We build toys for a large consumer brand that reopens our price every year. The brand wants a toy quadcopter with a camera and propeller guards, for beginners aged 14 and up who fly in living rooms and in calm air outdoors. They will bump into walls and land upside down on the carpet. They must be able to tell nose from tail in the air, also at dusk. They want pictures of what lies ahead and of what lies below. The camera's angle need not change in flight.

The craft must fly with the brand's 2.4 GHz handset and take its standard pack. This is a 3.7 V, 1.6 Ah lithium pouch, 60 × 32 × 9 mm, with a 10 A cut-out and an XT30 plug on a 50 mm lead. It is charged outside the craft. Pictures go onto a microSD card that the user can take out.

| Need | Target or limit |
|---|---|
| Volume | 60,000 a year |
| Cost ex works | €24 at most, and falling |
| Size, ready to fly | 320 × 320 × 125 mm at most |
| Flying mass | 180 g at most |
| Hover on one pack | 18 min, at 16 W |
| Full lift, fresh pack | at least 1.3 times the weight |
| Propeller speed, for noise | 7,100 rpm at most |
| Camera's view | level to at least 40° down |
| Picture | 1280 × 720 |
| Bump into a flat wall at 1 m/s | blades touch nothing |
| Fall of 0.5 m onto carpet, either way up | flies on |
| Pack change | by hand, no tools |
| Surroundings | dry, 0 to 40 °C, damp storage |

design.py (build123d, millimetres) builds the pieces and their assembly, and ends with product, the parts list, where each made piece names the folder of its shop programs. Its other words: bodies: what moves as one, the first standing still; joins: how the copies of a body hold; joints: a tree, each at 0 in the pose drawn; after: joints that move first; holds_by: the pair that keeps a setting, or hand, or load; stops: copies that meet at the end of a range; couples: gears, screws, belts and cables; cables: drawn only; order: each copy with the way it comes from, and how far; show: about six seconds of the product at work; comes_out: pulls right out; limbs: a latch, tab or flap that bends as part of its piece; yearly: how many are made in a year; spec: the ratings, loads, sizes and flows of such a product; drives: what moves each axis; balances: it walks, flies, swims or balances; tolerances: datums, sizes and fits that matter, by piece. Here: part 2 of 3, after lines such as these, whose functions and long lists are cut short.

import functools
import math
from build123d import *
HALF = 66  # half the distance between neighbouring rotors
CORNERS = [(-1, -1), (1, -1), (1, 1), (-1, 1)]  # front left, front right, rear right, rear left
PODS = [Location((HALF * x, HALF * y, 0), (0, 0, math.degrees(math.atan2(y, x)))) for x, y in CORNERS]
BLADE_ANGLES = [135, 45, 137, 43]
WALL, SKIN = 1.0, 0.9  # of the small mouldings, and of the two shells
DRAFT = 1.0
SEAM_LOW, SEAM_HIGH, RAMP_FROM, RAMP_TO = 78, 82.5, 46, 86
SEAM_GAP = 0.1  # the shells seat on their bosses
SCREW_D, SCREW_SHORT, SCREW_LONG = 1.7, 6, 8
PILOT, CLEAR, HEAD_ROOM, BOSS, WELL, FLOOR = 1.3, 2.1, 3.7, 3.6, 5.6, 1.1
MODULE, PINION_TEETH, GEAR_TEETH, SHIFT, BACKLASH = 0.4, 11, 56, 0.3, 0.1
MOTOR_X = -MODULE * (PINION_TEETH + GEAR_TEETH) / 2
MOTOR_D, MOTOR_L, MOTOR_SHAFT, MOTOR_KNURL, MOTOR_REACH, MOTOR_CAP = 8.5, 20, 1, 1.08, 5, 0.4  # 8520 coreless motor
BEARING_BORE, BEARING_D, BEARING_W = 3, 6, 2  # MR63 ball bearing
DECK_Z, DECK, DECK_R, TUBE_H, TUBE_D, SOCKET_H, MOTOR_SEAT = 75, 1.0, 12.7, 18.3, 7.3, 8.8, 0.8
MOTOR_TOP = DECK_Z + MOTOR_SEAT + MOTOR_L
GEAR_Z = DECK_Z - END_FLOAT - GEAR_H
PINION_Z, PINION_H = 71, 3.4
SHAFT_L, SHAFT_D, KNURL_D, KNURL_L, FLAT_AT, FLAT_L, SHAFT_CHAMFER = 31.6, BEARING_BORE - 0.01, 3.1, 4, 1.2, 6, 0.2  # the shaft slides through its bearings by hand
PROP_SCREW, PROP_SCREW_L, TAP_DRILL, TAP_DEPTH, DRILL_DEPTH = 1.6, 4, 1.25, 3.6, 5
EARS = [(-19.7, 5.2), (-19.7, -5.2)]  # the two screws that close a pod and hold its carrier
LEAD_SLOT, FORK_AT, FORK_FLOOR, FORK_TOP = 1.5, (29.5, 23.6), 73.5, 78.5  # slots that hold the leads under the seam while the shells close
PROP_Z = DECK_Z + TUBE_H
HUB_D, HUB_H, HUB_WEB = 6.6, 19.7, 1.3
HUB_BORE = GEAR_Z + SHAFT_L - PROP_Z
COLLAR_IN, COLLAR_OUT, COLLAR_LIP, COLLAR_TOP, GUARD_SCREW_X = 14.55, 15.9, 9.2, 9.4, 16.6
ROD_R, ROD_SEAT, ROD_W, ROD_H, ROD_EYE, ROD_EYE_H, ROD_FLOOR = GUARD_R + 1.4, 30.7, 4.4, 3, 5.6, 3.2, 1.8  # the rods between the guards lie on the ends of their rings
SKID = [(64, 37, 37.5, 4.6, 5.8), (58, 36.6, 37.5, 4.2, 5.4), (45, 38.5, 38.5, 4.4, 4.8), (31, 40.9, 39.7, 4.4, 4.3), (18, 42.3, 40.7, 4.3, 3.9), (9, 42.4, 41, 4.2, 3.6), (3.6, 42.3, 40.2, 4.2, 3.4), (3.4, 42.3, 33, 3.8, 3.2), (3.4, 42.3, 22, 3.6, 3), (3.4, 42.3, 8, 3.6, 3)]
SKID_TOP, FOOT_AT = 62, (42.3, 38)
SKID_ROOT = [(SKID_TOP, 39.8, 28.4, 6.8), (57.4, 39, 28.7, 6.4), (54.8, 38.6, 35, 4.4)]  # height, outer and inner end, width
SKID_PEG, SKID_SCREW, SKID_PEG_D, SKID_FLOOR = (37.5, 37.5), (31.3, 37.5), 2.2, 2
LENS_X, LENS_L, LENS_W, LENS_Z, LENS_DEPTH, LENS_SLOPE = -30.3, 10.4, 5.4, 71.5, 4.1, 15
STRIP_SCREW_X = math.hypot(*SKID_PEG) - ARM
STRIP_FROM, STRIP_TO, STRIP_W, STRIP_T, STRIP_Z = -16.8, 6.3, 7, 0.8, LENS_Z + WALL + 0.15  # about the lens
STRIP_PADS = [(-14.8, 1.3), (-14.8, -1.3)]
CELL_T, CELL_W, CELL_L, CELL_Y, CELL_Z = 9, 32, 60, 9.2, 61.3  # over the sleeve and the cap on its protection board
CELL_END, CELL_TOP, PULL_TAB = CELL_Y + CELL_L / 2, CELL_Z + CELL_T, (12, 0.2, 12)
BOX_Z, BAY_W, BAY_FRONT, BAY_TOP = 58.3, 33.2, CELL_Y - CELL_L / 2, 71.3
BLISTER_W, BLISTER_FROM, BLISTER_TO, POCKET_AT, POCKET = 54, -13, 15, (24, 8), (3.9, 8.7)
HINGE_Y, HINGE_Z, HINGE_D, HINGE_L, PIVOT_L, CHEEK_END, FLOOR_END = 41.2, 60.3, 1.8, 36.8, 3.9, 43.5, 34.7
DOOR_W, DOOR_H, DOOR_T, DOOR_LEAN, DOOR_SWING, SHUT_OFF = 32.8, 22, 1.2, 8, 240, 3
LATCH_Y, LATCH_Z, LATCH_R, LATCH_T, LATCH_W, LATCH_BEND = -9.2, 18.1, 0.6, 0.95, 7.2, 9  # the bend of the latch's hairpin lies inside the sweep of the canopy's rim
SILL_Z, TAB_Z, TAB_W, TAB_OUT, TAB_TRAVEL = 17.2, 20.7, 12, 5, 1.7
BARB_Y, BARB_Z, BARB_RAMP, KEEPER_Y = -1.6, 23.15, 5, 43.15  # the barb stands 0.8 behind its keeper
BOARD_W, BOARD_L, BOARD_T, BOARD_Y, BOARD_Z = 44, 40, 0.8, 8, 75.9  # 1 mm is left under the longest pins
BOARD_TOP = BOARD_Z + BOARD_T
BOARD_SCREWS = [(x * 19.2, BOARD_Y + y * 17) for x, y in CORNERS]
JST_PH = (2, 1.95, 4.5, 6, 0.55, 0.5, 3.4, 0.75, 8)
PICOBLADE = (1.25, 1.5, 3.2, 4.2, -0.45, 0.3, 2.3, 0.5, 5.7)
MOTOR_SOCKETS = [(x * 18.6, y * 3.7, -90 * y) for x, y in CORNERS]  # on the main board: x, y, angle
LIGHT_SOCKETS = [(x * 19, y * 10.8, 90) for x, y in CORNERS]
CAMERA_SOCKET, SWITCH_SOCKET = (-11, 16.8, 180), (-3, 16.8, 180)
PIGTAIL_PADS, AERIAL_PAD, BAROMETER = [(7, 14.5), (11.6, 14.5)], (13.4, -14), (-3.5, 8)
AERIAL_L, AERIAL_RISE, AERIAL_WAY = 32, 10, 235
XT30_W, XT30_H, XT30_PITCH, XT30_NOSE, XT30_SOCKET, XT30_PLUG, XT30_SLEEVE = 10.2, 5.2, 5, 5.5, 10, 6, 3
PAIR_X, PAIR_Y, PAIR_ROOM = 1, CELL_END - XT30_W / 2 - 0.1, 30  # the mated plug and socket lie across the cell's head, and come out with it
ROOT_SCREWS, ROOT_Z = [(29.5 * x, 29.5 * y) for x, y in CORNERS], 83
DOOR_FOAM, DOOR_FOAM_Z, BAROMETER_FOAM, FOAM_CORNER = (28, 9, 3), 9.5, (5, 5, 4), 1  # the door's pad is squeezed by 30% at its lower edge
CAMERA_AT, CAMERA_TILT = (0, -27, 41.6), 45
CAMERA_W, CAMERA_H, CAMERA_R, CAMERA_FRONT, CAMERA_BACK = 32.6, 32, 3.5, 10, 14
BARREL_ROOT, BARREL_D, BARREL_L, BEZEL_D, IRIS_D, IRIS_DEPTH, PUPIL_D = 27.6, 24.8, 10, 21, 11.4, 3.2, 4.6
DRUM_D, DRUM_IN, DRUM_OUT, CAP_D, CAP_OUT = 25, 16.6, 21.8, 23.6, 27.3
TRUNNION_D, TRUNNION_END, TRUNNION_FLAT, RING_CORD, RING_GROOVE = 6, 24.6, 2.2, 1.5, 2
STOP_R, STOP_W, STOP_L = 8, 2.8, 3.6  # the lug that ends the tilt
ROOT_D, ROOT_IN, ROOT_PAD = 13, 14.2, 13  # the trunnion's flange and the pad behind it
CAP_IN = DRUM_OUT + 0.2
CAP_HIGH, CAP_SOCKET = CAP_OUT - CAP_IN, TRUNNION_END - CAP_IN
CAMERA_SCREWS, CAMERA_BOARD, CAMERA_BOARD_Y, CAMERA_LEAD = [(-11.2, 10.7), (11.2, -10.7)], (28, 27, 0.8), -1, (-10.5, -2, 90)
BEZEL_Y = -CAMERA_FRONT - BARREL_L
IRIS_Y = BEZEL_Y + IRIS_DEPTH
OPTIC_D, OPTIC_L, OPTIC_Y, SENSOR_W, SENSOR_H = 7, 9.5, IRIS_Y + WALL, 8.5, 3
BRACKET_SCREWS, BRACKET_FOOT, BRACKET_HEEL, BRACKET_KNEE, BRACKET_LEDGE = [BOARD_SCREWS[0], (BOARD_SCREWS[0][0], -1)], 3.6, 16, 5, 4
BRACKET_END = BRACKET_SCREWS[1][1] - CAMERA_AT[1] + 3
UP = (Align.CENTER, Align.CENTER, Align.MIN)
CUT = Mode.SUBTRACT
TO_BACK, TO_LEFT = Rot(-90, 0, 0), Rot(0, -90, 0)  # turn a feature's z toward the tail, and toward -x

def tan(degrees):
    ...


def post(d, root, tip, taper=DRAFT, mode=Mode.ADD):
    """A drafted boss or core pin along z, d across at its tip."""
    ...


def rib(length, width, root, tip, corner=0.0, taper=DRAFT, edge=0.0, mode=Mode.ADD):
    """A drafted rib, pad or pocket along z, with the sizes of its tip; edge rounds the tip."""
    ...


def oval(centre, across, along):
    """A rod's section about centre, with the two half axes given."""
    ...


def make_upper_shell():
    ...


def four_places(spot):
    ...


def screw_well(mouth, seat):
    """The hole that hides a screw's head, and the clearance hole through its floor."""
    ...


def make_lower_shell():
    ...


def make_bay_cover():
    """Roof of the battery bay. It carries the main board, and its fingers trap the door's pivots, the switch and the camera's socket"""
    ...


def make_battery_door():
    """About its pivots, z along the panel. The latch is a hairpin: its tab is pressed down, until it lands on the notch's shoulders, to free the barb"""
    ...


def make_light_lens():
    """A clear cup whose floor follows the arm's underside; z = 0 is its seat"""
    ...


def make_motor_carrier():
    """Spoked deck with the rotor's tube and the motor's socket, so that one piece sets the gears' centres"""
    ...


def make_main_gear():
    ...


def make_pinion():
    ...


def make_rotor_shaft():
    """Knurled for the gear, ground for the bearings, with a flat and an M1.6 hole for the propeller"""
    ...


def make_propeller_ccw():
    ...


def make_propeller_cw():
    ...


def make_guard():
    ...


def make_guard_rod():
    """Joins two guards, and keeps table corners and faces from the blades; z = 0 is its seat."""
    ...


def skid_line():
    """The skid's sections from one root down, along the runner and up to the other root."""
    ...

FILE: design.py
def make_skid():
    """The right one, in the product's frame; the left one is the same, turned round."""
    with BuildPart() as skid:
        sections = []
        for (z, x, y, width, depth), (dz, dx, dy, _, _) in skid_line():
            out = Vector(0, dz, -dy).normalized()
            sections.append(Face(oval(Vector(x, y, z), out * depth / 2, Vector(width / 2, 0, 0))))
        loft(sections)
        for side in (-1, 1):
            y = side * SKID_PEG[1]
            for z, outer, inner, wide in SKID_ROOT:
                with BuildSketch(Plane.XY.offset(z)):
                    with BuildLine():
                        nose = min(wide * 0.43, (SKID[0][1] - inner) * 0.7)
                        ThreePointArc((SKID[0][1], y - wide / 2), (outer, y), (SKID[0][1], y + wide / 2))
                        Line((SKID[0][1], y + wide / 2), (inner + nose, y + nose))
                        ThreePointArc((inner + nose, y + nose), (inner, y), (inner + nose, y - nose))
                        Line((inner + nose, y - nose), (SKID[0][1], y - wide / 2))
                    make_face()
            loft(ruled=True)
            with Locations((SKID_PEG[0], y)):
                post(SKID_PEG_D, SKID_TOP, SKID_TOP + 2.5)
            with Locations((SKID_SCREW[0], y)):
                post(HEAD_ROOM - 0.2, SKID_TOP - 8, SKID_TOP - SKID_FLOOR, mode=CUT)
                post(CLEAR, SKID_TOP - SKID_FLOOR, SKID_TOP, mode=CUT)
            with Locations((FOOT_AT[0], side * FOOT_AT[1])):
                post(3.2, 4.2, 0, 2)
    return skid.part


# ================================================================ camera


def camera_boss_places():
    return [Pos(x, 0, z) * TO_BACK for x, z in CAMERA_SCREWS]


def camera_front_room():
    """The room in the cube and the barrel, less the collar into which the lens module is glued"""
    grow = CAMERA_FRONT * tan(DRAFT)
    with BuildPart() as room:
        with Locations(TO_BACK):
            rib(CAMERA_W - 2 * grow - 2 * WALL, CAMERA_H - 2 * grow - 2 * WALL, 0, WALL - CAMERA_FRONT, CAMERA_R - grow - WALL)
        with BuildSketch():
            Polygon((0, 2 - CAMERA_FRONT), (BARREL_ROOT / 2 - 0.8, 2 - CAMERA_FRONT), (BARREL_D / 2 - WALL + 0.2, BEZEL_Y + 1.9), (BEZEL_D / 2 - 0.2, BEZEL_Y + 1.9), (IRIS_D / 2, OPTIC_Y + 0.15), (OPTIC_D / 2 + WALL + 0.2, OPTIC_Y + 0.15),
                    (OPTIC_D / 2 + WALL + 0.1, OPTIC_Y + 2.9), (OPTIC_D / 2 + 0.2, OPTIC_Y + 2.9), (OPTIC_D / 2 + 0.05, OPTIC_Y + 2.5), (OPTIC_D / 2 + 0.05, OPTIC_Y), (PUPIL_D / 2, OPTIC_Y), (PUPIL_D / 2, IRIS_Y), (0, IRIS_Y), align=None)
        revolve(axis=Axis.Y)
    return room.part


def make_camera_front():
    """Front of the cube with the lens barrel and the trunnion; y = 0 is the split."""
    side, grow = CAMERA_W / 2, CAMERA_FRONT * tan(DRAFT)
    with BuildPart() as front:
        with Locations(TO_BACK):
            rib(CAMERA_W - 2 * grow, CAMERA_H - 2 * grow, 0, -CAMERA_FRONT, CAMERA_R - grow, edge=1.2)
        with BuildSketch():
            Polygon((0, 1 - CAMERA_FRONT), (BARREL_ROOT / 2, 1 - CAMERA_FRONT), (BARREL_ROOT / 2, -CAMERA_FRONT), (BARREL_D / 2, BEZEL_Y + 0.4), (BARREL_D / 2 - 0.4, BEZEL_Y), (BEZEL_D / 2, BEZEL_Y),
                    (BEZEL_D / 2 - 0.1, BEZEL_Y + 0.6), (IRIS_D / 2, IRIS_Y), (IRIS_D / 2 - 0.5, IRIS_Y), (IRIS_D / 2 - 0.7, IRIS_Y - 0.6), (PUPIL_D / 2 + 0.6, IRIS_Y - 0.3), (PUPIL_D / 2, IRIS_Y), (0, IRIS_Y), align=None)
        revolve(axis=Axis.Y)
        add(camera_front_room(), mode=CUT)
        with Locations(*camera_boss_places()):
            post(BOSS, 0.5 - CAMERA_FRONT, CAMERA_BOARD_Y)
            post(PILOT, CAMERA_BOARD_Y, WALL - CAMERA_FRONT, 0.3, CUT)
        base = OPTIC_Y + OPTIC_L - SENSOR_H
        with Locations(TO_BACK):  # three walls square the sensor; its tail leaves by the open side
            with PolarLocations(SENSOR_W / 2 + 0.55, 3, 180, 270):
                rib(1, 5, OPTIC_Y - 0.1, base + 1.6, taper=0.6)
                with Locations(Pos(-0.5, 0, base + 1.6) * Rot(0, 45, 0)):
                    Box(0.5, 6, 0.5, mode=CUT)
        with Locations(Pos(-(side - 0.5 + ROOT_PAD) / 2, 0, 0) * TO_BACK):  # pad that ties the trunnion to the barrel
            rib(side - 0.5 - ROOT_PAD, ROOT_D, 0.5 - CAMERA_FRONT, CAMERA_BOARD_Y - 0.3)
        with BuildSketch():  # the trunnion's flange
            Polygon((-ROOT_IN, -ROOT_D / 2), (-ROOT_IN, 0), (-ROOT_IN - 0.12, ROOT_D / 2), (0.12 - side, ROOT_D / 2), (-side, 0), (0.3 - side, -ROOT_D / 2), align=None)
        flange = extrude(amount=ROOT_D, both=True, mode=Mode.PRIVATE)
        add(flange & Cylinder(ROOT_D / 2, CAMERA_W + 1, rotation=(0, 90, 0), mode=Mode.PRIVATE))
        with Locations(TO_LEFT):
            with Locations((0, 0, -side - 0.8)):  # blind pivot on the right side
                Cylinder(TRUNNION_D / 2, 0.8 + WALL, align=UP)
            with Locations((0, 0, side - WALL)):  # trunnion
                Cylinder(TRUNNION_D / 2, TRUNNION_END - side + WALL, align=UP)
        chamfer(front.edges().filter_by(GeomType.CIRCLE).sort_by(Axis.X)[0], 0.3)
        with Locations((-TRUNNION_END, TRUNNION_FLAT + 1, 0)):
            Box(2 * (CAP_SOCKET + 0.1), 2, TRUNNION_D, mode=CUT)  # longer than the cap's socket, so that the cap seats on the end
        with Locations(TO_LEFT):
            post(PILOT, TRUNNION_END, side, 0.3, CUT)
        with Locations(Pos(-side - 0.6, 0, -STOP_R) * TO_BACK):  # runs in the bracket's slot
            rib(2.2, STOP_W, 0, -STOP_L)
        with Locations(*[Pos(x, 0, z * (CAMERA_H / 2 - WALL - 0.55)) * TO_BACK for x, z in ((8.5, 1), (-8.5, -1))]):  # tabs that set the back
            rib(2, 0.9, -0.3, 1.4)
            rib(2, 1.4, 0.5 - CAMERA_FRONT, 0)
    return front.part


def camera_back_body(wall, start):
    """The cube's rear, rounded about the tilt axis so that it passes under the belly"""
    grow, top = CAMERA_BACK * tan(DRAFT), CAMERA_H / 2 - wall
    with BuildPart() as body:
        with Locations(TO_BACK):
            rib(CAMERA_W - 2 * grow - 2 * wall, CAMERA_H - 2 * grow - 2 * wall, start, CAMERA_BACK - wall, CAMERA_R - grow - wall, edge=1.4 - wall)
        with BuildSketch(Plane.YZ):
            Circle(top + 0.1)
            with Locations((0, -top)):
                Rectangle(4 * top, 2 * top)
        extrude(amount=CAMERA_W, both=True, mode=Mode.INTERSECT)
    return body.part


def camera_back_notches():
    """Round the two pivots, and a slot for a microSD card of 11 x 1 with room for a fingernail"""
    with BuildPart() as notches:
        for side, d in ((-1, ROOT_D), (1, TRUNNION_D)):
            with Locations((side * CAMERA_W / 2, 0, 0)):
                Cylinder(d / 2 + 0.1, 3, rotation=(0, 90, 0))
        with Locations(Pos(0, 0, -CAMERA_H / 2) * TO_BACK):
            rib(12.4, 3, 0, 1.8, taper=3)
            rib(8, 3, 0, 5, taper=3)
    return notches.part


def camera_back_holes():
    seat = CAMERA_BOARD_Y + CAMERA_BOARD[2]
    with BuildPart() as holes:
        with Locations(*camera_boss_places()):
            screw_well(CAMERA_BACK + 1, seat + FLOOR)
        with Locations(TO_BACK * Pos(*CAMERA_LEAD[:2])):  # the lead's plug passes
            rib(3.6, 7.2, CAMERA_BACK + 1, CAMERA_BACK - WALL, 0.8, 3)
    return holes.part


def make_camera_back():
    with BuildPart() as bosses:
        with Locations(*camera_boss_places()):
            post(WELL - 0.1, CAMERA_BACK, CAMERA_BOARD_Y + CAMERA_BOARD[2], 0.7)
        add(camera_back_body(WALL / 2, -1), mode=Mode.INTERSECT)
    with BuildPart() as back:
        add(camera_back_body(0, SEAM_GAP))
        add(camera_back_body(WALL, -1), mode=CUT)
        add(bosses.part)
        add([camera_back_notches(), camera_back_holes()], mode=CUT)
    return back.part


def bracket_pocket():
    """Cores the bracket's arm out from the camera's side"""
    with BuildPart() as pocket:
        with BuildSketch(Plane.YZ.offset(-DRUM_IN)) as outline:
            Polygon((6.2, 9), (10.2, 13), (BRACKET_HEEL - 1.7, 13), (BRACKET_HEEL - 1.7, BRACKET_KNEE + 0.4), (10.6, -1.4), align=None)
            Circle(DRUM_D / 2, mode=CUT)
            with Locations(Rot(0, 0, 35) * Pos(DRUM_D / 2, 0)):  # leaves a rib from the ring to the foot
                Rectangle(DRUM_D, 1.2, mode=CUT)
            fillet(outline.vertices(), 0.5)
        extrude(amount=DRUM_IN + 1.1 - DRUM_OUT, taper=DRAFT)
    return pocket.part


def make_camera_bracket():
    """The drum's fixed ring with the trunnion's bearing, on an arm and a foot under the belly."""
    top, end = BOX_Z - CAMERA_AT[2], BRACKET_END
    with BuildPart() as bracket:
        with BuildSketch(Plane.YZ.offset(-DRUM_IN)):
            Circle(DRUM_D / 2)
            Polygon((4, 9), (11.5, top), (end, top), (end, top - BRACKET_FOOT), (BRACKET_HEEL, top - BRACKET_FOOT), (BRACKET_HEEL, BRACKET_KNEE), (11.2, -4.8), align=None)  # the arm fills the end of the gap over the drum
        extrude(amount=DRUM_IN - DRUM_OUT, taper=0.7)
        with BuildSketch(Plane.YZ.offset(-DRUM_IN)):  # widens the foot and its heel behind the camera
            Polygon((BRACKET_HEEL - 1.5, top), (BRACKET_HEEL - 1.5, 8.5), (BRACKET_HEEL, 8), (BRACKET_HEEL, top - BRACKET_FOOT), (end, top - BRACKET_FOOT), (end, top), align=None)
        extrude(amount=BRACKET_LEDGE, taper=0.7)
        add(bracket_pocket(), mode=CUT)
        with Locations(TO_LEFT):  # all inside the drum
            post(DRUM_D - 2.3, DRUM_OUT, DRUM_IN + WALL, mode=CUT)
            with PolarLocations(DRUM_D / 2 - 4.6, 5, -110, 220, endpoint=True):  # ribs from the bearing to the ring
                rib(8, WALL, DRUM_IN + WALL, DRUM_OUT - 0.3)
            post(TRUNNION_D + 4.6, DRUM_IN + WALL, DRUM_IN + 3)
            post(TRUNNION_D + 2.2, DRUM_IN + 3, DRUM_OUT)
            with Locations((0, 0, DRUM_IN)):
                Cylinder(TRUNNION_D / 2 + 0.1, DRUM_OUT - DRUM_IN, align=UP, mode=CUT)
                Cylinder(TRUNNION_D / 2 + RING_CORD * 0.82, RING_GROOVE, align=UP, mode=CUT)  # squeezes a 6 x 1.5 O-ring by 18%
            post(TRUNNION_D + 2.3, DRUM_IN, DRUM_IN + 0.4, 35, CUT)
        with BuildSketch(Plane.YZ.offset(-DRUM_IN)):  # slot for the camera's lug; its ends are the stops
            Circle(math.hypot(STOP_R + STOP_W / 2, STOP_L) + 0.3)
            Circle(STOP_R - STOP_W / 2 - 0.4, mode=CUT)
            Polygon((0, 0), (-STOP_L, 0), (-STOP_L, -DRUM_D), Vector(0, -DRUM_D).rotate(Axis.Z, CAMERA_TILT), align=None, mode=Mode.INTERSECT)
        extrude(amount=-WALL, mode=CUT)
        with Locations(*[(x, y - CAMERA_AT[1], 0) for x, y in BRACKET_SCREWS]):
            post(CLEAR, top, top - BRACKET_FOOT - 0.2, mode=CUT)
    return bracket.part


def make_drum_cap():
    """The drum's outer ring. It turns with the camera and keeps it in the bracket; z = 0 is its rim."""
    high, socket = CAP_HIGH, CAP_SOCKET
    with BuildPart() as cap:
        with BuildSketch(Plane.XZ):
            Polygon((0, 0), (TRUNNION_D / 2 + 1.2, 0), (TRUNNION_D / 2 + 1.3, high - 1.2), (CAP_D / 2 - 1.5, high - 1.2), (CAP_D / 2 - 1.2, 0), (CAP_D / 2, 0), (CAP_D / 2 - 0.05, high / 2),
                    (CAP_D / 2 - 0.3, high / 2 + 0.1), (CAP_D / 2 - 0.35, high - 0.5), (CAP_D / 2 - 0.85, high), (0, high), align=None)
        revolve(axis=Axis.Z)
        with BuildSketch():
            Circle(TRUNNION_D / 2 + 0.04)
            with Locations((0, TRUNNION_FLAT + 1.04)):
                Rectangle(TRUNNION_D + 1, 2, mode=CUT)
        extrude(amount=socket, mode=CUT)
        post(HEAD_ROOM - 0.2, high, socket + FLOOR, mode=CUT)
        post(CLEAR, socket + FLOOR, socket, mode=CUT)
    return cap.part


# ================================================================ boards and foam


def on_board(x, y, angle=0):
    return Location((x, y, 0), (0, 0, angle))


def socket_pins(kind, ways, at=(0, 0)):
    pitch, _, _, _, aside, *_ = kind
    return [on_board(*at) * Pos((k - (ways - 1) / 2) * pitch, aside) for k in range(ways)]


def board(length, width, thickness, corner, holes, sockets=()):
    with BuildPart() as card:
        with BuildSketch():
            RectangleRounded(length, width, corner)
            with Locations(*holes):
                Circle(CLEAR / 2, mode=CUT)
            for kind, ways, at in sockets:
                with Locations(*socket_pins(kind, ways, at)):
                    Circle(kind[-2] / 2, mode=CUT)
        extrude(amount=thickness)
    return card.part


MAIN_HOLES = [(x, y - BOARD_Y) for x, y in BOARD_SCREWS]
CAMERA_HOLES = [(x, -z) for x, z in CAMERA_SCREWS]
STRIP_MIDDLE = (STRIP_FROM + STRIP_TO) / 2
STRIP_HOLES = [(STRIP_SCREW_X - LENS_X - STRIP_MIDDLE, 0)]


def make_main_board():
    sockets = [*((JST_PH, 2, at) for at in MOTOR_SOCKETS), *((PICOBLADE, 2, at) for at in (*LIGHT_SOCKETS, SWITCH_SOCKET)), (PICOBLADE, 4, CAMERA_SOCKET)]
    return board(BOARD_W, BOARD_L, BOARD_T, 2, MAIN_HOLES, sockets)


def make_camera_board():
    return board(*CAMERA_BOARD, 2, CAMERA_HOLES, [(PICOBLADE, 4, CAMERA_LEAD)])


def make_light_strip():
    return board(STRIP_TO - STRIP_FROM, STRIP_W, STRIP_T, 1, STRIP_HOLES)


def foam(length, width, thickness):
    with BuildPart() as pad:
        with BuildSketch():
            RectangleRounded(length, width, FOAM_CORNER)
        extrude(amount=thickness)
    return pad.part


def make_door_foam():
    return foam(*DOOR_FOAM)


def make_barometer_foam():
    return foam(*BAROMETER_FOAM)


# ================================================================ bought parts


def make_motor_can():
    with BuildPart() as can:
        with Locations((0, 0, -MOTOR_L / 2)):
            Cylinder(MOTOR_D / 2, MOTOR_L)
        fillet(can.edges().group_by(Axis.Z)[-1], 0.4)
        with Locations((0, 0, 0.2)):
            Cylinder(1.5, 0.6)
        with Locations((0, 0, -MOTOR_L)):
            Cylinder(MOTOR_D / 2 - 0.5, 2 * MOTOR_CAP, mode=CUT)  # the rear cap lies inside the rim
        with Locations((0, 0, 0.5)):
            Hole(MOTOR_SHAFT / 2 + 0.03, MOTOR_L - 1.5)
    return can.part


def make_motor_shaft():
    with BuildPart() as shaft:
        with Locations((0, 0, 3 - MOTOR_L)):
            Cylinder(MOTOR_SHAFT / 2, MOTOR_REACH + MOTOR_L - 3, align=UP)
        chamfer(shaft.edges().group_by(Axis.Z)[-1], 0.1)
        with Locations((0, 0, MOTOR_REACH - 1.9)):
            Cylinder(MOTOR_KNURL / 2, 2.6)
    return shaft.part


def make_bearing_inner():
    with BuildPart() as ring:
        with BuildSketch():
            Circle(1.95)
            Circle(BEARING_BORE / 2, mode=CUT)
        extrude(amount=BEARING_W)
    return ring.part


def make_bearing_outer():
    with BuildPart() as ring:
        with BuildSketch():
            Circle(BEARING_D / 2)
            Circle(2, mode=CUT)
        extrude(amount=BEARING_W)
        with Locations((0, 0, 0), (0, 0, BEARING_W)):
            Cylinder(2.55, 0.4, mode=CUT)
    return ring.part


def pan_screw(d, length, point):
    with BuildPart() as screw:
        with BuildSketch(Plane.XZ):
            Polygon((0, -length), (point / 2, -length), (d / 2, (d - point) - length), (d / 2, 0), (1.6, 0), (1.6, 0.7), (1.1, 1.3), (0, 1.3), align=None)
        revolve(axis=Axis.Z)
        with Locations((0, 0, 1.3)):  # cross recess
            Box(1.7, 0.4, 1.5, mode=CUT)
            Box(0.4, 1.7, 1.5, mode=CUT)
    return screw.part


def make_short_screw():
    return pan_screw(SCREW_D, SCREW_SHORT, 0.3)


def make_long_screw():
    return pan_screw(SCREW_D, SCREW_LONG, 0.3)


def make_propeller_screw():
    return pan_screw(PROP_SCREW, PROP_SCREW_L, 1.3)


def make_friction_ring():
    with BuildPart() as ring:
        Torus((TRUNNION_D + RING_CORD) / 2, RING_CORD / 2)
    return ring.part


def make_battery():
    """The pouch and a stiff cap, in one sleeve. The cap covers the protection board and the 11 mm under the plugs. The tape to pull it out by is folded up at the +y end."""
    with BuildPart() as cell:
        Box(CELL_W, CELL_L, CELL_T, align=UP)
        fillet(cell.edges().filter_by(Axis.Y), 2)
        fillet(cell.faces().sort_by(Axis.Y)[0].edges(), 1)
        with Locations((0, (CELL_L + PULL_TAB[1]) / 2, 2)):
            Box(*PULL_TAB, align=UP)
    return cell.part


def make_switch_body():
    with BuildPart() as body:
        Box(8.1, 3.3, 3.5, align=UP)
        with Locations((0, 0, 0.8)):
            Box(8.5, 3.7, 2.7, align=UP)  # steel frame
        with Locations((0, 0, 3.5)):
            Box(3.7, 1.7, 2, mode=CUT)
        with Locations((0, 0, -1.2)):
            with GridLocations(2.5, 1, 3, 1):
                Box(0.6, 0.4, 4)
    return body.part


def make_switch_lever():
    with BuildPart() as lever:
        with Locations((-1, 0, 2.55)):
            Box(1.5, 1.5, 4.95, align=UP)
    return lever.part


def keyed(width, length, cut, plane):
    """A plug's outline, with the two corners on one side cut off."""
    with BuildSketch(plane, mode=Mode.PRIVATE) as outline:
        Rectangle(width, length)
        chamfer(outline.vertices().group_by(Axis.X)[-1], cut)
    return outline.sketch


def make_camera_socket():
    """Four ways at 1.25; its mouth is at z = 0."""
    with BuildPart() as socket:
        Box(3.7, 8.5, 3.5, align=UP)
        Box(3, 5.6, 6, align=UP)
        extrude(keyed(2.4, 6.6, 0.7, Plane.XY), amount=2.8, mode=CUT)
    return socket.part


def make_camera_plug():
    with BuildPart() as plug:
        extrude(keyed(2.44, 6.64, 0.7, Plane.XY.offset(-3.5)), amount=6.3)
        with Locations((0, 0, -3.5)):
            Box(3.2, 7.4, 1, align=UP)
    return plug.part


def xt30_nose(depth, tight, mode):
    """An XT30's nose, from the mouth at y = 0 inward. Plus lies at its square side, toward +x, and minus at the cut corners."""
    mouth = Plane((0, 0, XT30_H / 2), x_dir=(-1, 0, 0), z_dir=(0, -1, 0))
    return extrude(keyed(8.6 + tight, 3.8 + tight, 1.1, mouth), amount=depth, mode=mode)


def xt30_half(length, way):
    """A housing from the mouth at y = 0, with a heat-shrink sleeve on each solder cup."""
    with Locations((0, way * length / 2)):
        Box(XT30_W, length, XT30_H, align=UP)
    with Locations(*[(side * XT30_PITCH / 2, way * (length + XT30_SLEEVE / 2), XT30_H / 2) for side in (-1, 1)]):
        Cylinder(1.4, XT30_SLEEVE, rotation=(90, 0, 0))


def make_battery_socket():
    """XT30U-M, on the main board's pigtail."""
    with BuildPart() as socket:
        xt30_half(XT30_SOCKET, -1)
        xt30_nose(XT30_NOSE + 0.3, 0, CUT)
    return socket.part


def make_battery_plug():
    """XT30U-F, on the cell's lead."""
    with BuildPart() as plug:
        xt30_half(XT30_PLUG, 1)
        xt30_nose(XT30_NOSE, 0.04, Mode.ADD)
    return plug.part


def board_socket(kind, ways):
    """It stands on z = 0."""
    pitch, ends, width, high, _, pin, tail, *_ = kind
    with BuildPart() as socket:
        Box((ways - 1) * pitch + 2 * ends, width, high, align=UP)
        extrude(keyed((ways - 1) * pitch + 2 * ends - 0.9, width - 0.9, 0.6, Plane.XY.offset(high / 3)), amount=high, mode=CUT)
        with Locations(*socket_pins(kind, ways)):
            Cylinder(pin / 2, tail, rotation=(180, 0, 0), align=UP)
    return socket.part


def board_plug(kind, ways):
    pitch, ends, width, high, *_, mated = kind
    with BuildPart() as plug:
        extrude(keyed((ways - 1) * pitch + 2 * ends - 0.86, width - 0.86, 0.6, Plane.XY.offset(high / 3)), amount=mated - high / 3)
        with Locations((0, 0, mated - 0.8)):
            Box((ways - 1) * pitch + 2 * ends, width - 0.6, 0.8, align=UP)
    return plug.part


def make_motor_socket():
    return board_socket(JST_PH, 2)


def make_motor_plug():
    return board_plug(JST_PH, 2)


def make_two_way_socket():
    return board_socket(PICOBLADE, 2)


def make_two_way_plug():
    return board_plug(PICOBLADE, 2)


def make_four_way_socket():
    return board_socket(PICOBLADE, 4)


def make_four_way_plug():
    return board_plug(PICOBLADE, 4)


def make_aerial():
    """A quarter wave of insulated wire, bent forward under the canopy."""
    with BuildPart() as wire:
        with BuildLine(Plane.XZ):
            FilletPolyline((0, 0), (0, AERIAL_RISE), (AERIAL_L - AERIAL_RISE, AERIAL_RISE), radius=3)
        with BuildSketch():
            Circle(0.45)
        sweep()
    return wire.part


def make_lens_module():
    """Lens and image sensor; z = 0 is the lens's front ring, and it looks toward -z."""
    with BuildPart() as module:
        Cylinder(OPTIC_D / 2, OPTIC_L - SENSOR_H, align=UP)
        with Locations((0, 0, OPTIC_L - SENSOR_H)):
            Box(SENSOR_W, SENSOR_W, SENSOR_H, align=UP)
        with Locations((0, 0, 2.1)):
            Sphere(2.8)
    return module.part


# ================================================================ assembly

FLIP = Rot(180, 0, 0)
ROTORS = [Location((HALF * x, HALF * y, 0), (0, 0, angle)) for (x, y), angle in zip(CORNERS, BLADE_ANGLES)]
MOTORS = [pod * Pos(MOTOR_X, 0, DECK_Z + MOTOR_SEAT) * FLIP for pod in PODS]
BEARINGS = [pod * Pos(0, 0, z) for z in (DECK_Z, PROP_Z - BEARING_W) for pod in PODS]
STRIPS = [pod * Pos(LENS_X + STRIP_MIDDLE, 0, STRIP_Z + STRIP_T) * FLIP for pod in PODS]
RODS = [Rot(0, 0, 90 * k) * Pos(HALF + ROD_R, 0, SEAM_LOW + ROD_SEAT) * Rot(0, 0, 90) for k in range(4)]
DOOR = Pos(0, HINGE_Y, HINGE_Z) * Rot(-DOOR_LEAN, 0, 0)
CAMERA = Pos(*CAMERA_AT)
SWITCH = Pos(*POCKET_AT, BOX_Z + WALL + 3.5) * Rot(0, 0, 90) * FLIP
SOCKET = Pos(-POCKET_AT[0], POCKET_AT[1], BOX_Z + WALL)
PAIR = Pos(PAIR_X, PAIR_Y, CELL_TOP) * Rot(0, 0, -90)
BOARD = Pos(0, BOARD_Y, BOARD_TOP)
MOTOR_PLUGS = [BOARD * on_board(*at) for at in MOTOR_SOCKETS]
TWO_WAYS = [BOARD * on_board(*at) for at in (*LIGHT_SOCKETS, SWITCH_SOCKET)]
FOUR_WAYS = [BOARD * on_board(*CAMERA_SOCKET), CAMERA * TO_BACK * Pos(0, 0, CAMERA_BOARD_Y + CAMERA_BOARD[2]) * on_board(*CAMERA_LEAD)]

if __name__ == "__main__":
    carrier, gear, pinion, shaft, guard, rod, skid, lens, strip = make_motor_carrier(), make_main_gear(), make_pinion(), make_rotor_shaft(), make_guard(), make_guard_rod(), make_skid(), make_light_lens(), make_light_strip()
    cw, ccw, can, spindle, inner, outer = make_propeller_cw(), make_propeller_ccw(), make_motor_can(), make_motor_shaft(), make_bearing_inner(), make_bearing_outer()
    short, long, prop_screw = make_short_screw(), make_long_screw(), make_propeller_screw()
    motor_socket, motor_plug, two_socket, two_plug, four_socket, four_plug = make_motor_socket(), make_motor_plug(), make_two_way_socket(), make_two_way_plug(), make_four_way_socket(), make_four_way_plug()
    assembly = Compound(children=[
        Location() * make_lower_shell(),  # Lower shell-1
        Location() * make_upper_shell(),  # Upper shell-1
        Pos(0, 0, BAY_TOP) * make_bay_cover(),  # Bay cover-1
        DOOR * make_battery_door(),  # Battery door-1
        DOOR * Pos(0, -DOOR_T / 2, DOOR_FOAM_Z) * Rot(90, 0, 0) * make_door_foam(),  # Door foam-1
        Pos(0, CELL_Y, CELL_Z) * make_battery(),  # Battery-1
        Pos(0, BOARD_Y, BOARD_Z) * make_main_board(),  # Main board-1
        BOARD * Pos(*BAROMETER) * make_barometer_foam(),  # Barometer foam-1
        BOARD * on_board(*AERIAL_PAD, AERIAL_WAY) * make_aerial(),  # Aerial-1
        PAIR * make_battery_socket(),  # Battery socket-1
        PAIR * make_battery_plug(),  # Battery plug-1
        *[place * motor_socket for place in MOTOR_PLUGS],  # Motor socket
        *[place * motor_plug for place in MOTOR_PLUGS],  # Motor plug
        *[place * two_socket for place in TWO_WAYS],  # Two-way socket
        *[place * two_plug for place in TWO_WAYS],  # Two-way plug
        *[place * four_socket for place in FOUR_WAYS],  # Four-way socket
        *[place * four_plug for place in FOUR_WAYS],  # Four-way plug
        SWITCH * make_switch_body(),  # Power switch-1
        SWITCH * make_switch_lever(),  # Switch lever-1
        SOCKET * make_camera_socket(),  # Camera socket-1
        SOCKET * make_camera_plug(),  # Camera plug-1
        *[pod * Pos(LENS_X, 0, LENS_Z) * lens for pod in PODS],  # Light lens
        *[place * strip for place in STRIPS[:2]],  # Front light strip
        *[place * strip for place in STRIPS[2:]],  # Rear light strip
        *[pod * Pos(0, 0, DECK_Z) * carrier for pod in PODS],  # Motor carrier
        *[place * can for place in MOTORS[0::2]],  # Motor A
        *[place * can for place in MOTORS[1::2]],  # Motor B
        *[place * spindle for place in MOTORS[0::2]],  # Motor shaft A
        *[place * spindle for place in MOTORS[1::2]],  # Motor shaft B
        *[pod * Pos(MOTOR_X, 0, PINION_Z) * pinion for pod in PODS],  # Pinion
        *[pod * Pos(0, 0, GEAR_Z) * Rot(0, 0, 180 / GEAR_TEETH) * gear for pod in PODS],  # Main gear
        *[rotor * Pos(0, 0, GEAR_Z) * shaft for rotor in ROTORS],  # Rotor shaft
        *[place * inner for place in BEARINGS],  # Bearing inner ring
        *[place * outer for place in BEARINGS],  # Bearing outer ring
        ROTORS[0] * Pos(0, 0, PROP_Z) * cw,  # Front propeller CW-1
        ROTORS[1] * Pos(0, 0, PROP_Z) * ccw,  # Front propeller CCW-1
        ROTORS[2] * Pos(0, 0, PROP_Z) * cw,  # Rear propeller CW-1
        ROTORS[3] * Pos(0, 0, PROP_Z) * ccw,  # Rear propeller CCW-1
        *[pod * Pos(0, 0, SEAM_LOW) * guard for pod in PODS[:2]],  # Front guard
        *[pod * Pos(0, 0, SEAM_LOW) * guard for pod in PODS[2:]],  # Rear guard
        *[place * rod for place in RODS],  # Guard rod
        *[Rot(0, 0, angle) * skid for angle in (180, 0)],  # Skid
        CAMERA * make_camera_bracket(),  # Camera bracket-1
        CAMERA * make_camera_front(),  # Camera front-1
        CAMERA * make_camera_back(),  # Camera back-1
        CAMERA * Pos(-CAP_IN, 0, 0) * TO_LEFT * make_drum_cap(),  # Drum cap-1
        CAMERA * Pos(-DRUM_IN - 1.2, 0, 0) * TO_LEFT * make_friction_ring(),  # Friction ring-1
        CAMERA * Pos(0, OPTIC_Y, 0) * TO_BACK * make_lens_module(),  # Lens module-1
        CAMERA * Pos(0, CAMERA_BOARD_Y, 0) * TO_BACK * make_camera_board(),  # Camera board-1
        *[rotor * Pos(0, 0, PROP_Z + HUB_BORE + HUB_WEB) * prop_screw for rotor in ROTORS],  # Propeller screw, thread lock
        *[pod * Pos(x, y, DECK_Z - FLOOR) * FLIP * short for pod in PODS for x, y in EARS],  # Pod screw
        *[Pos(x, y, ROOT_Z - FLOOR) * FLIP * short for x, y in ROOT_SCREWS],  # Shell screw
        *[pod * Pos(GUARD_SCREW_X, 0, SEAM_LOW - 1.4) * FLIP * short for pod in PODS],  # Guard screw
        *[place * Pos(x, 0, ROD_FLOOR) * short for place in RODS for x in (-HALF, HALF)],  # Rod screw
        *[Pos(x, y, SKID_TOP - SKID_FLOOR) * FLIP * short for x, y in four_places(SKID_SCREW)],  # Skid screw
        *[pod * Pos(STRIP_SCREW_X, 0, STRIP_Z + STRIP_T) * short for pod in PODS],  # Strip screw
        *[Pos(x, y, BOARD_TOP) * long for x, y in BOARD_SCREWS],  # Board screw
        *[Pos(x, y, BOX_Z - BRACKET_FOOT) * FLIP * long for x, y in BRACKET_SCREWS],  # Bracket screw
        *[CAMERA * place * Pos(0, 0, CAMERA_BOARD_Y + CAMERA_BOARD[2] + FLOOR) * short for place in camera_boss_places()],  # Camera screw
        CAMERA * TO_LEFT * Pos(0, 0, TRUNNION_END + FLOOR) * short,  # Drum screw-1
    ])


# ================================================================ product

NAMES = ["front left", "front right", "rear right", "rear left"]
PROPELLERS = ["Front propeller CW-1", "Front propeller CCW-1", "Rear propeller CW-1", "Rear propeller CCW-1"]
CANS = ["Motor A-1", "Motor B-1", "Motor A-2", "Motor B-2"]
SPINDLES = [name.replace("Motor", "Motor shaft") for name in CANS]
GUARDS = ["Front guard-1", "Front guard-2", "Rear guard-1", "Rear guard-2"]
LIGHTS = ["Front light strip-1", "Front light strip-2", "Rear light strip-1", "Rear light strip-2"]
BLACK, ORANGE = "#1d1d1f plastic", "#f5820b plastic"
ABOVE, BELOW = [0, 0, 1], [0, 0, -1]


def copies(name, count):
    return [f"{name}-{k + 1}" for k in range(count)]


def spot(place, x=0.0, y=0.0, z=0.0):
    return [round(v, 2) for v in (place * Pos(x, y, z)).position]


def cable(d, colour, *points):
    """Through points of the frame, or (body, point); it heads from each point's neighbour before to the one after."""
    points = [p if isinstance(p[0], str) else ("frame", p) for p in points]
    ways = [(Vector(points[min(k + 1, len(points) - 1)][1]) - Vector(points[max(k - 1, 0)][1])).normalized() for k in range(len(points))]
    return {"d": d, "finish": f"{colour} pvc", "through": [[body, list(p), [round(v, 3) for v in way]] for (body, p), way in zip(points, ways)]}

def into_plug(place, kind, ways, pin, toward):
    """A lead's last points: it arches over from the side of toward, and drops into its plug."""
    top = (place * socket_pins(kind, ways)[pin] * Pos(0, 0, kind[-1])).position
    way = Vector(toward[0] - top.X, toward[1] - top.Y).normalized()
    return [[round(v, 2) for v in top + way * out + Vector(0, 0, up)] for out, up in ((5.2, 1.2), (2.6, 4), (0, 1.2), (0, 0))]


def through_fork(k, off, z):
    """Round the shell screw's boss and through the fork beside it."""
    (x, y), (u, v) = CORNERS[k], FORK_AT
    return [[x * (u + 5.8 + off), y * (v + 5.4), z + 1.2], [x * (u + 3), y * (v + 0.4 - off), z + 0.2], [x * u, y * (v - off), z], [x * (u - 3), y * (v - 0.6 - off), z + 1]]


def motor_lead(k, pin, colour):
    """From the motor's cap down the tower's bulge and the carrier's fork, and along the arm to its plug."""
    (x, y), top, off = CORNERS[k], MOTOR_TOP, 0.74 * (pin - 0.5) * CORNERS[k][1]
    arm = [(-14.4, top - 0.3), (-16, top + 0.9), (-17.8, top + 0.4), (-18.3, top - 1.8), (-18.4, 88), (-19.1, 84.5), (-19.4, 81.5), (-22, 78.8), (-30, 78.2), (-40, 77.6)]
    return cable(0.7, colour, *(spot(PODS[k], u, -off * x * y, z) for u, z in arm), *through_fork(k, off, FORK_FLOOR + 1.8), *into_plug(MOTOR_PLUGS[k], JST_PH, 2, pin, (x * 30, y * 22)))


def light_lead(k, pin, colour):
    (x, y), (u, v) = CORNERS[k], STRIP_PADS[pin]
    pad = [spot(PODS[k], LENS_X + u, -v, STRIP_Z + STRIP_T + up) for up in (0, 1.4)]
    return cable(0.6, colour, *pad, *through_fork(k, 0.66 * (0.5 - pin) * x * y, FORK_FLOOR + 0.7), *into_plug(TWO_WAYS[k], PICOBLADE, 2, pin, (x * 30, y * 22)))


def battery_lead(side, colour):
    """50 long: from the cell's cap over the mated pair, in front of the latch, to the plug."""
    x, y, z = spot(PAIR, -side * XT30_PITCH / 2, XT30_PLUG + XT30_SLEEVE, XT30_H / 2)
    root, over = PAIR_Y + side * 0.8, PAIR_Y - 3.5 + side * 0.8
    way = [(-13.5, root, CELL_TOP), (-13.5, root, z + 3.5), (-9, over, z + 7.8), (x - 0.5, over, z + 8), (x + 4.5, (over + y) / 2, z + 4.2), (x + 2, y, z + 0.4), (x, y, z)]
    return cable(1.5, colour, *(("cell", point) for point in way))


def pigtail(side, colour):
    """90 long, in a loop under the canopy: the cell comes right out, and both halves are in the open, before it is taut."""
    x, y, z = spot(PAIR, -side * XT30_PITCH / 2, -XT30_SOCKET - XT30_SLEEVE, XT30_H / 2)
    u, v, top = spot(BOARD, *PIGTAIL_PADS[side > 0])
    off = side * 0.9
    loop = [(u, v, top), (u, v - 0.3, top + 5), (10 + off, 15, 88), (8 + off, 3 - off, 90), (-1, -1 - off, 91), (-9 - off, 5 - off, 91.5), (-13 - off, 18, 91.5), (-16.5 - off, 29 + side * 1.5, 86.5)]
    return cable(1.5, colour, *loop, *(("pigtail", point) for point in ((x - 4.5, y, z + 4.7), (x - 2, y, z + 0.5), (x, y, z))))


def camera_leads(pin, colour):
    """One of the four cores: from the main board to the belly's socket, and from its plug to the camera's board."""
    off, end = (pin - 1.5) * 1.25, spot(FOUR_WAYS[1] * socket_pins(PICOBLADE, 4)[pin], z=PICOBLADE[-1])
    inside = cable(0.6, colour, spot(SOCKET, 0, off, 6), spot(SOCKET, 0, off * 0.6, 13), spot(SOCKET, 0.3, off * 0.6, 24), [-20.5 - off * 0.5, 11 + off * 0.4, 89.8], [-14 - off * 0.6, 17, 88], *into_plug(FOUR_WAYS[0], PICOBLADE, 4, pin, (-15, 10))[1:])
    back = [("camera", spot(CAMERA, CAMERA_LEAD[0], along, -CAMERA_LEAD[1] - off * spread)) for along, spread in ((10, 0.8), (17, 0.6))]
    outside = cable(0.6, colour, ("camera", end), *back, [-16, 3 + off * 0.4, 42 - off * 0.4], spot(SOCKET, 0.5, off * 0.6, -11), spot(SOCKET, 0, off, -3.5))
    return inside, outside


def switch_lead(pin, colour):
    """From the switch's rear pin and its middle one, which the lever joins when it is slid toward the tail."""
    x, y = POCKET_AT
    way = [[x, y + (1 - pin) * 2.5, BOX_Z + WALL + 6.5], [x, y + (1 - pin) * 1.5, 72], [x - 0.3, y - pin, 84], [x - 5, y - pin, 90], [13, 9 - pin, 86.5], [5, 17 - pin, 86]]
    return cable(0.6, colour, *way, *into_plug(TWO_WAYS[4], PICOBLADE, 2, pin, (5, 17))[1:])


# Supply rails
#   VBAT   3.7 V from the cell through the XT30 pair and a pigtail of 22 AWG to J1: 4.4 A in hover, 8.4 A at most, under the cell's 10 A cut-out.
#   VSW    VBAT behind the resettable fuse F1 (0.75 A, and 0.5 A on the warm board) and the slide switch (J11), 0.35 A. It feeds the regulator and the camera (J10).
#   VLED   VBAT behind the resettable fuse F2 (0.2 A), 60 mA. It feeds the lights.
#   +3V0   regulator U4, 60 mA: controller, radio, six-axis sensor and barometer.
# Loads
#   Motors front left, front right, rear right, rear left: MOSFETs Q1 to Q4, plugs J2 to J5 (2 A), a pair of 28 AWG leads in each arm.
#     A stalled motor would take 7 A. The controller reads each motor's current at a 20 mOhm shunt and holds it to 2 A, also in a throttle punch;
#     if one stays at that limit below half duty for 0.3 s, its rotor is blocked, and all four are cut.
#   Lights: MOSFETs Q5 (front) and Q6 (rear), plugs J6 to J9, 15 mA each, a pair of 30 AWG leads in each arm.
#   Camera: four cores (VSW, ground, video) from J10 to the belly's socket, and from its plug to the camera board.
#   The switch takes the supply from the controller, and the gates' pull-downs then stop all motors. There are no brakes or encoders.
SENSOR_TAIL = [(-6.8, -4.2), (-6.8, -6.4), (-6.1, -7.2), (-5.4, -6.4), (-5.4, 7.5), (-4.7, 8.3), (-4, 7.5), (-4, -11.4), (-3, -12.6), (-2, -11.4), (-2, -8.6)]  # 50 long, so that it is plugged before the board goes in
CABLES = [
    *[motor_lead(k, pin, colour) for k in range(4) for pin, colour in enumerate((("red", "blue"), ("white", "black"))[k % 2])],
    *[light_lead(k, pin, colour) for k in range(4) for pin, colour in enumerate(("red", "green"))],
    *[lead(side, colour) for lead in (battery_lead, pigtail) for side, colour in ((-1, "red"), (1, "black"))],
    switch_lead(0, "red"), switch_lead(1, "white"),
    *[lead for pin, colour in enumerate(("red", "black", "yellow", "white")) for lead in camera_leads(pin, colour)],
    cable(0.2, "yellow", *(("camera", spot(CAMERA, 0, y, z)) for y, z in SENSOR_TAIL)),
]

TAPPING = {"bought": f"TAPPING {SCREW_D}x{SCREW_SHORT}"}
# The motors hang shaft down and the mesh reverses them, so each has its propeller's hand: A drives the clockwise ones.
MOTOR_A = "coreless motor 8.5 x 20, knurled shaft 1, 3.7 V, 50000 rpm, 0.5 ohm, clockwise seen on the shaft's end, red (+) and blue leads"
MOTOR_B = "coreless motor 8.5 x 20, knurled shaft 1, 3.7 V, 50000 rpm, 0.5 ohm, anticlockwise seen on the shaft's end, white (+) and black leads"
BEARING = "ball bearing MR63, open, 3 x 6 x 2"
SLIDE_SWITCH = "slide switch SS12D00G4, SPDT, 0.5 A, 8.5 x 3.7, 2 mm travel, lever 4"
PLUGGED = {"Motor": 4, "Two-way": 5, "Four-way": 2}  # pairs of plug and board socket
MAIN_SOCKETS = [*copies("Motor socket", 4), *copies("Two-way socket", 5), "Four-way socket-1"]
LATCH_ROOT = (LATCH_Y + 1.4, LATCH_Z + 1.45)
OPEN = {"latch": LATCH_BEND, "battery door": DOOR_SWING}
RATIO, TOP_RPM = GEAR_TEETH / PINION_TEETH, 7100


def moulded(folder, material, finish):
    return {"folder": folder, "material": material, "finish": finish}


def connector(name, grams):
    return {"bought": name, "material": "PA6 and tinned brass", "finish": "white plastic", "grams": grams}


def drive_steps(k):
    n = k + 1
    return [
        {"group": f"motor {n}", "steps": [{"put": [CANS[k], SPINDLES[k]]}, {"put": [f"Pinion-{n}"], "from": BELOW, "travel": 8}]},
        {"group": f"drive {n}", "steps": [
            {"put": [f"Motor carrier-{n}"]},
            {"put": [f"Bearing outer ring-{n}", f"Bearing inner ring-{n}"], "from": BELOW, "travel": 8},
            {"put": [f"Bearing outer ring-{n + 4}", f"Bearing inner ring-{n + 4}"], "from": ABOVE, "travel": 8},
            {"put": [f"@motor {n}"], "from": ABOVE, "travel": 25}]},
        {"put": [f"@drive {n}"], "from": ABOVE, "travel": 30},
    ]


def rotor_steps(k):
    """One rotor at a time: the geared shaft is held up by its wheel until the propeller's screw keeps it in."""
    n = k + 1
    return [
        {"group": f"geared shaft {n}", "steps": [{"put": [f"Rotor shaft-{n}"]}, {"put": [f"Main gear-{n}"], "from": ABOVE, "travel": 35}]},
        {"put": [f"@geared shaft {n}"], "from": BELOW, "travel": 40},
        {"put": [PROPELLERS[k]], "from": ABOVE, "travel": 20},
        {"put": [f"Propeller screw, thread lock-{n}"], "from": ABOVE, "travel": 20},
    ]


product = {
    "name": "Toy camera quadcopter with propeller guards",
    "yearly": 60000,
    "pieces": {
        "Lower shell": moulded("lower_shell", "ABS", BLACK),
        "Upper shell": moulded("upper_shell", "ABS", ORANGE),
        "Bay cover": moulded("bay_cover", "ABS", BLACK),
        "Battery door": moulded("battery_door", "ABS", BLACK),
        "Light lens": moulded("light_lens", "PC", "clear"),
        "Motor carrier": moulded("motor_carrier", "PA6", BLACK),
        "Pinion": moulded("pinion", "PA6", "white plastic"),
        "Main gear": moulded("main_gear", "acetal (POM)", "white plastic"),
        "Front propeller CW": moulded("propeller_cw", "PP", ORANGE),
        "Front propeller CCW": moulded("propeller_ccw", "PP", ORANGE),
        "Rear propeller CW": moulded("propeller_cw", "PP", BLACK),
        "Rear propeller CCW": moulded("propeller_ccw", "PP", BLACK),
        "Front guard": moulded("guard", "PP", ORANGE),
        "Rear guard": moulded("guard", "PP", BLACK),
        "Guard rod": moulded("guard_rod", "PP", BLACK),
        "Skid": moulded("skid", "PP", BLACK),
        "Camera bracket": moulded("camera_bracket", "ABS", BLACK),
        "Camera front": moulded("camera_front", "ABS", "#38383a plastic"),
        "Camera back": moulded("camera_back", "ABS", "#38383a plastic"),
        "Drum cap": moulded("drum_cap", "ABS", BLACK),
        "Rotor shaft": {"folder": "rotor_shaft", "material": "stainless steel 304", "finish": "steel",
                        "threads": [{"male": False, "d": PROP_SCREW, "pitch": 0.35, "from": [0, 0, SHAFT_L], "to": [0, 0, SHAFT_L - TAP_DEPTH]}]},
        "Main board": {"folder": "main_board", "material": "FR4", "finish": "green"},
        "Camera board": {"folder": "camera_board", "material": "FR4", "finish": "green"},
        "Front light strip": {"folder": "front_light_strip", "material": "FR4", "finish": "white"},
        "Rear light strip": {"folder": "rear_light_strip", "material": "FR4", "finish": "white"},
        "Door foam": {"folder": "door_foam", "material": "foam", "finish": "black foam"},
        "Barometer foam": {"folder": "barometer_foam", "material": "foam", "finish": "black foam"},
        "Battery": {"bought": "lithium polymer pouch cell, 9 x 32 x 60 overall, 3.7 V, 1.6 Ah, 15C, with 10 A protection board and thermistor under an end cap, sleeved, with pull tab and 50 mm leads", "material": "foil pouch, lithium polymer", "finish": "silver foil", "grams": 32},
        "Aerial": {"bought": "insulated copper wire, 28 AWG, 31 long", "material": "copper", "finish": "white plastic", "grams": 0.05},
        "Battery socket": {"bought": "XT30U-M lead socket, 15 A, keyed", "material": "PA6 and gold-plated brass", "finish": "yellow plastic", "grams": 0.9},
        "Battery plug": {"bought": "XT30U-F lead plug, 15 A, keyed", "material": "PA6 and gold-plated brass", "finish": "yellow plastic", "grams": 0.8},
        "Motor socket": connector("JST B2B-PH-K board socket, 2 ways, 2 A, keyed", 0.12),
        "Motor plug": connector("JST PHR-2 lead plug, 2 ways, 2 A, keyed", 0.08),
        "Two-way socket": connector("Molex PicoBlade 53047-0210 board socket, 2 ways, 1 A, keyed", 0.05),
        "Two-way plug": connector("Molex PicoBlade 51021-0200 lead plug, 2 ways, 1 A, keyed", 0.04),
        "Four-way socket": connector("Molex PicoBlade 53047-0410 board socket, 4 ways, 1 A, keyed", 0.09),
        "Four-way plug": connector("Molex PicoBlade 51021-0400 lead plug, 4 ways, 1 A, keyed", 0.07),
        "Motor A": {"bought": MOTOR_A, "material": "steel, nickel plated", "finish": "nickel", "grams": 4.8},
        "Motor B": {"bought": MOTOR_B, "material": "steel, nickel plated", "finish": "nickel", "grams": 4.8},
        "Motor shaft A": {"bought": MOTOR_A, "material": "stainless steel", "finish": "steel", "grams": 0.18},
        "Motor shaft B": {"bought": MOTOR_B, "material": "stainless steel", "finish": "steel", "grams": 0.18},
        "Bearing inner ring": {"bought": BEARING, "material": "bearing steel 100Cr6", "finish": "steel", "grams": 0.06},
        "Bearing outer ring": {"bought": BEARING, "material": "bearing steel 100Cr6", "finish": "steel", "grams": 0.14},
        "Power switch": {"bought": SLIDE_SWITCH, "material": "zinc steel", "finish": "zinc steel", "grams": 0.24},
        "Switch lever": {"bought": SLIDE_SWITCH, "material": "pom", "finish": "black plastic", "grams": 0.04},
        "Camera socket": {"bought": "wire socket, 4 ways, 1.25 pitch, keyed", "material": "PA6", "finish": "white plastic", "grams": 0.15},
        "Camera plug": {"bought": "wire plug, 4 ways, 1.25 pitch, keyed", "material": "PA6", "finish": "white plastic", "grams": 0.12},
        "Lens module": {"bought": "camera module OV2640, 1280 x 720 at 15 frames/s, with lens and 24-way flat tail 50 long", "material": "glass and plastic", "finish": "#16204a plastic", "grams": 0.6},
        "Friction ring": {"bought": f"ORING {TRUNNION_D}x{RING_CORD}"},
        "Propeller screw, thread lock": {"bought": f"ISO7045 M{PROP_SCREW}x{PROP_SCREW_L}"},  # bought with a locking patch; the shaft's flat carries the torque
        **{f"{name} screw": {"bought": f"TAPPING {SCREW_D}x{SCREW_LONG}"} for name in ("Board", "Bracket")},
        **{f"{name} screw": TAPPING for name in ("Pod", "Shell", "Guard", "Rod", "Skid", "Strip", "Camera", "Drum")},
    },
    "bodies": {
        "frame": ["Lower shell-1", "Upper shell-1"],
        **{f"{NAMES[k]} rotor": [PROPELLERS[k], f"Rotor shaft-{k + 1}", f"Main gear-{k + 1}", f"Propeller screw, thread lock-{k + 1}", f"Bearing inner ring-{k + 1}", f"Bearing inner ring-{k + 5}"] for k in range(4)},
        **{f"{NAMES[k]} motor": [SPINDLES[k], f"Pinion-{k + 1}"] for k in range(4)},
        "camera": ["Camera front-1", "Camera back-1", "Drum cap-1", "Lens module-1", "Camera board-1", "Four-way socket-2", "Four-way plug-2", "Drum screw-1", *copies("Camera screw", 2)],
        "door": ["Battery door-1", "Door foam-1"],
        "cell": ["Battery-1", "Battery plug-1"],
        "pigtail": ["Battery socket-1"],
        "switch": ["Switch lever-1"],
    },
    "joins": [
        *[[CANS[k], f"Motor carrier-{k + 1}", "press"] for k in range(4)],
        *[[f"Pinion-{k + 1}", SPINDLES[k], "press"] for k in range(4)],
        *[[f"Main gear-{k + 1}", f"Rotor shaft-{k + 1}", "press"] for k in range(4)],
        *[[f"Bearing outer ring-{k + 1}", f"Motor carrier-{k % 4 + 1}", "press"] for k in range(8)],
        *[[f"Bearing inner ring-{k + 1}", f"Rotor shaft-{k % 4 + 1}", "press"] for k in range(8)],
        ["Lens module-1", "Camera front-1", "glue"],
        *[[f"{name} plug-{k + 1}", f"{name} socket-{k + 1}", "press"] for name, count in {**PLUGGED, "Camera": 1}.items() for k in range(count)],  # plugs hold by their contacts' springs, and pull out by hand
        *[[socket, "Main board-1", "solder"] for socket in MAIN_SOCKETS],
        ["Four-way socket-2", "Camera board-1", "solder"],
        ["Battery plug-1", "Battery-1", "rests"],
        ["Aerial-1", "Main board-1", "solder"],
        ["Door foam-1", "Battery door-1", "glue"],  # self-adhesive
        ["Barometer foam-1", "Main board-1", "glue"],  # stuck down at its rim only, so that air reaches the sensor
    ],
    "joints": [
        *[{"name": f"{NAMES[k]} rotor", "type": "hinge", "on": "frame", "moves": f"{NAMES[k]} rotor", "at": spot(PODS[k], z=PROP_Z), "axis": ABOVE} for k in range(4)],
        *[{"name": f"{NAMES[k]} motor", "type": "hinge", "on": "frame", "moves": f"{NAMES[k]} motor", "at": list(MOTORS[k].position), "axis": ABOVE} for k in range(4)],
        {"name": "camera tilt", "type": "hinge", "on": "frame", "moves": "camera", "at": spot(CAMERA, -DRUM_IN - 3), "axis": [1, 0, 0], "range": [0, CAMERA_TILT], "holds_by": ["Friction ring-1", "Camera front-1"]},
        {"name": "battery door", "type": "hinge", "on": "frame", "moves": "door", "at": spot(DOOR), "axis": [-1, 0, 0], "range": [0, DOOR_SWING], "after": {"latch": LATCH_BEND}, "holds_by": ["Battery door-1", "Upper shell-1"]},
        {"name": "cell", "type": "slide", "on": "frame", "moves": "cell", "at": [0, CELL_Y, CELL_Z + CELL_T / 2], "axis": [0, 1, 0], "range": [0, HINGE_Y - BAY_FRONT], "comes_out": True, "after": OPEN},
        {"name": "battery plug", "type": "slide", "on": "cell", "moves": "pigtail", "at": spot(PAIR, 0, -XT30_NOSE / 2, XT30_H / 2), "axis": [-1, 0, 0], "range": [0, 20], "comes_out": True,
         "after": {**OPEN, "cell": CELL_L / 2}, "holds_by": ["Battery socket-1", "Battery plug-1"]},
        {"name": "power", "type": "slide", "on": "frame", "moves": "switch", "at": spot(SWITCH, z=1.75), "axis": [0, 1, 0], "range": [0, 2]},
    ],
    "limbs": [{"name": "latch", "of": "Battery door-1", "box": [[-TAB_W / 2 - 0.3, LATCH_ROOT[0], TAB_Z - TAB_TRAVEL + 0.03], [TAB_W / 2 + 0.3, TAB_OUT + 1, BARB_Z + 1]],
               "at": spot(DOOR, 0, *LATCH_ROOT), "axis": [-1, 0, 0], "range": [0, LATCH_BEND]}],
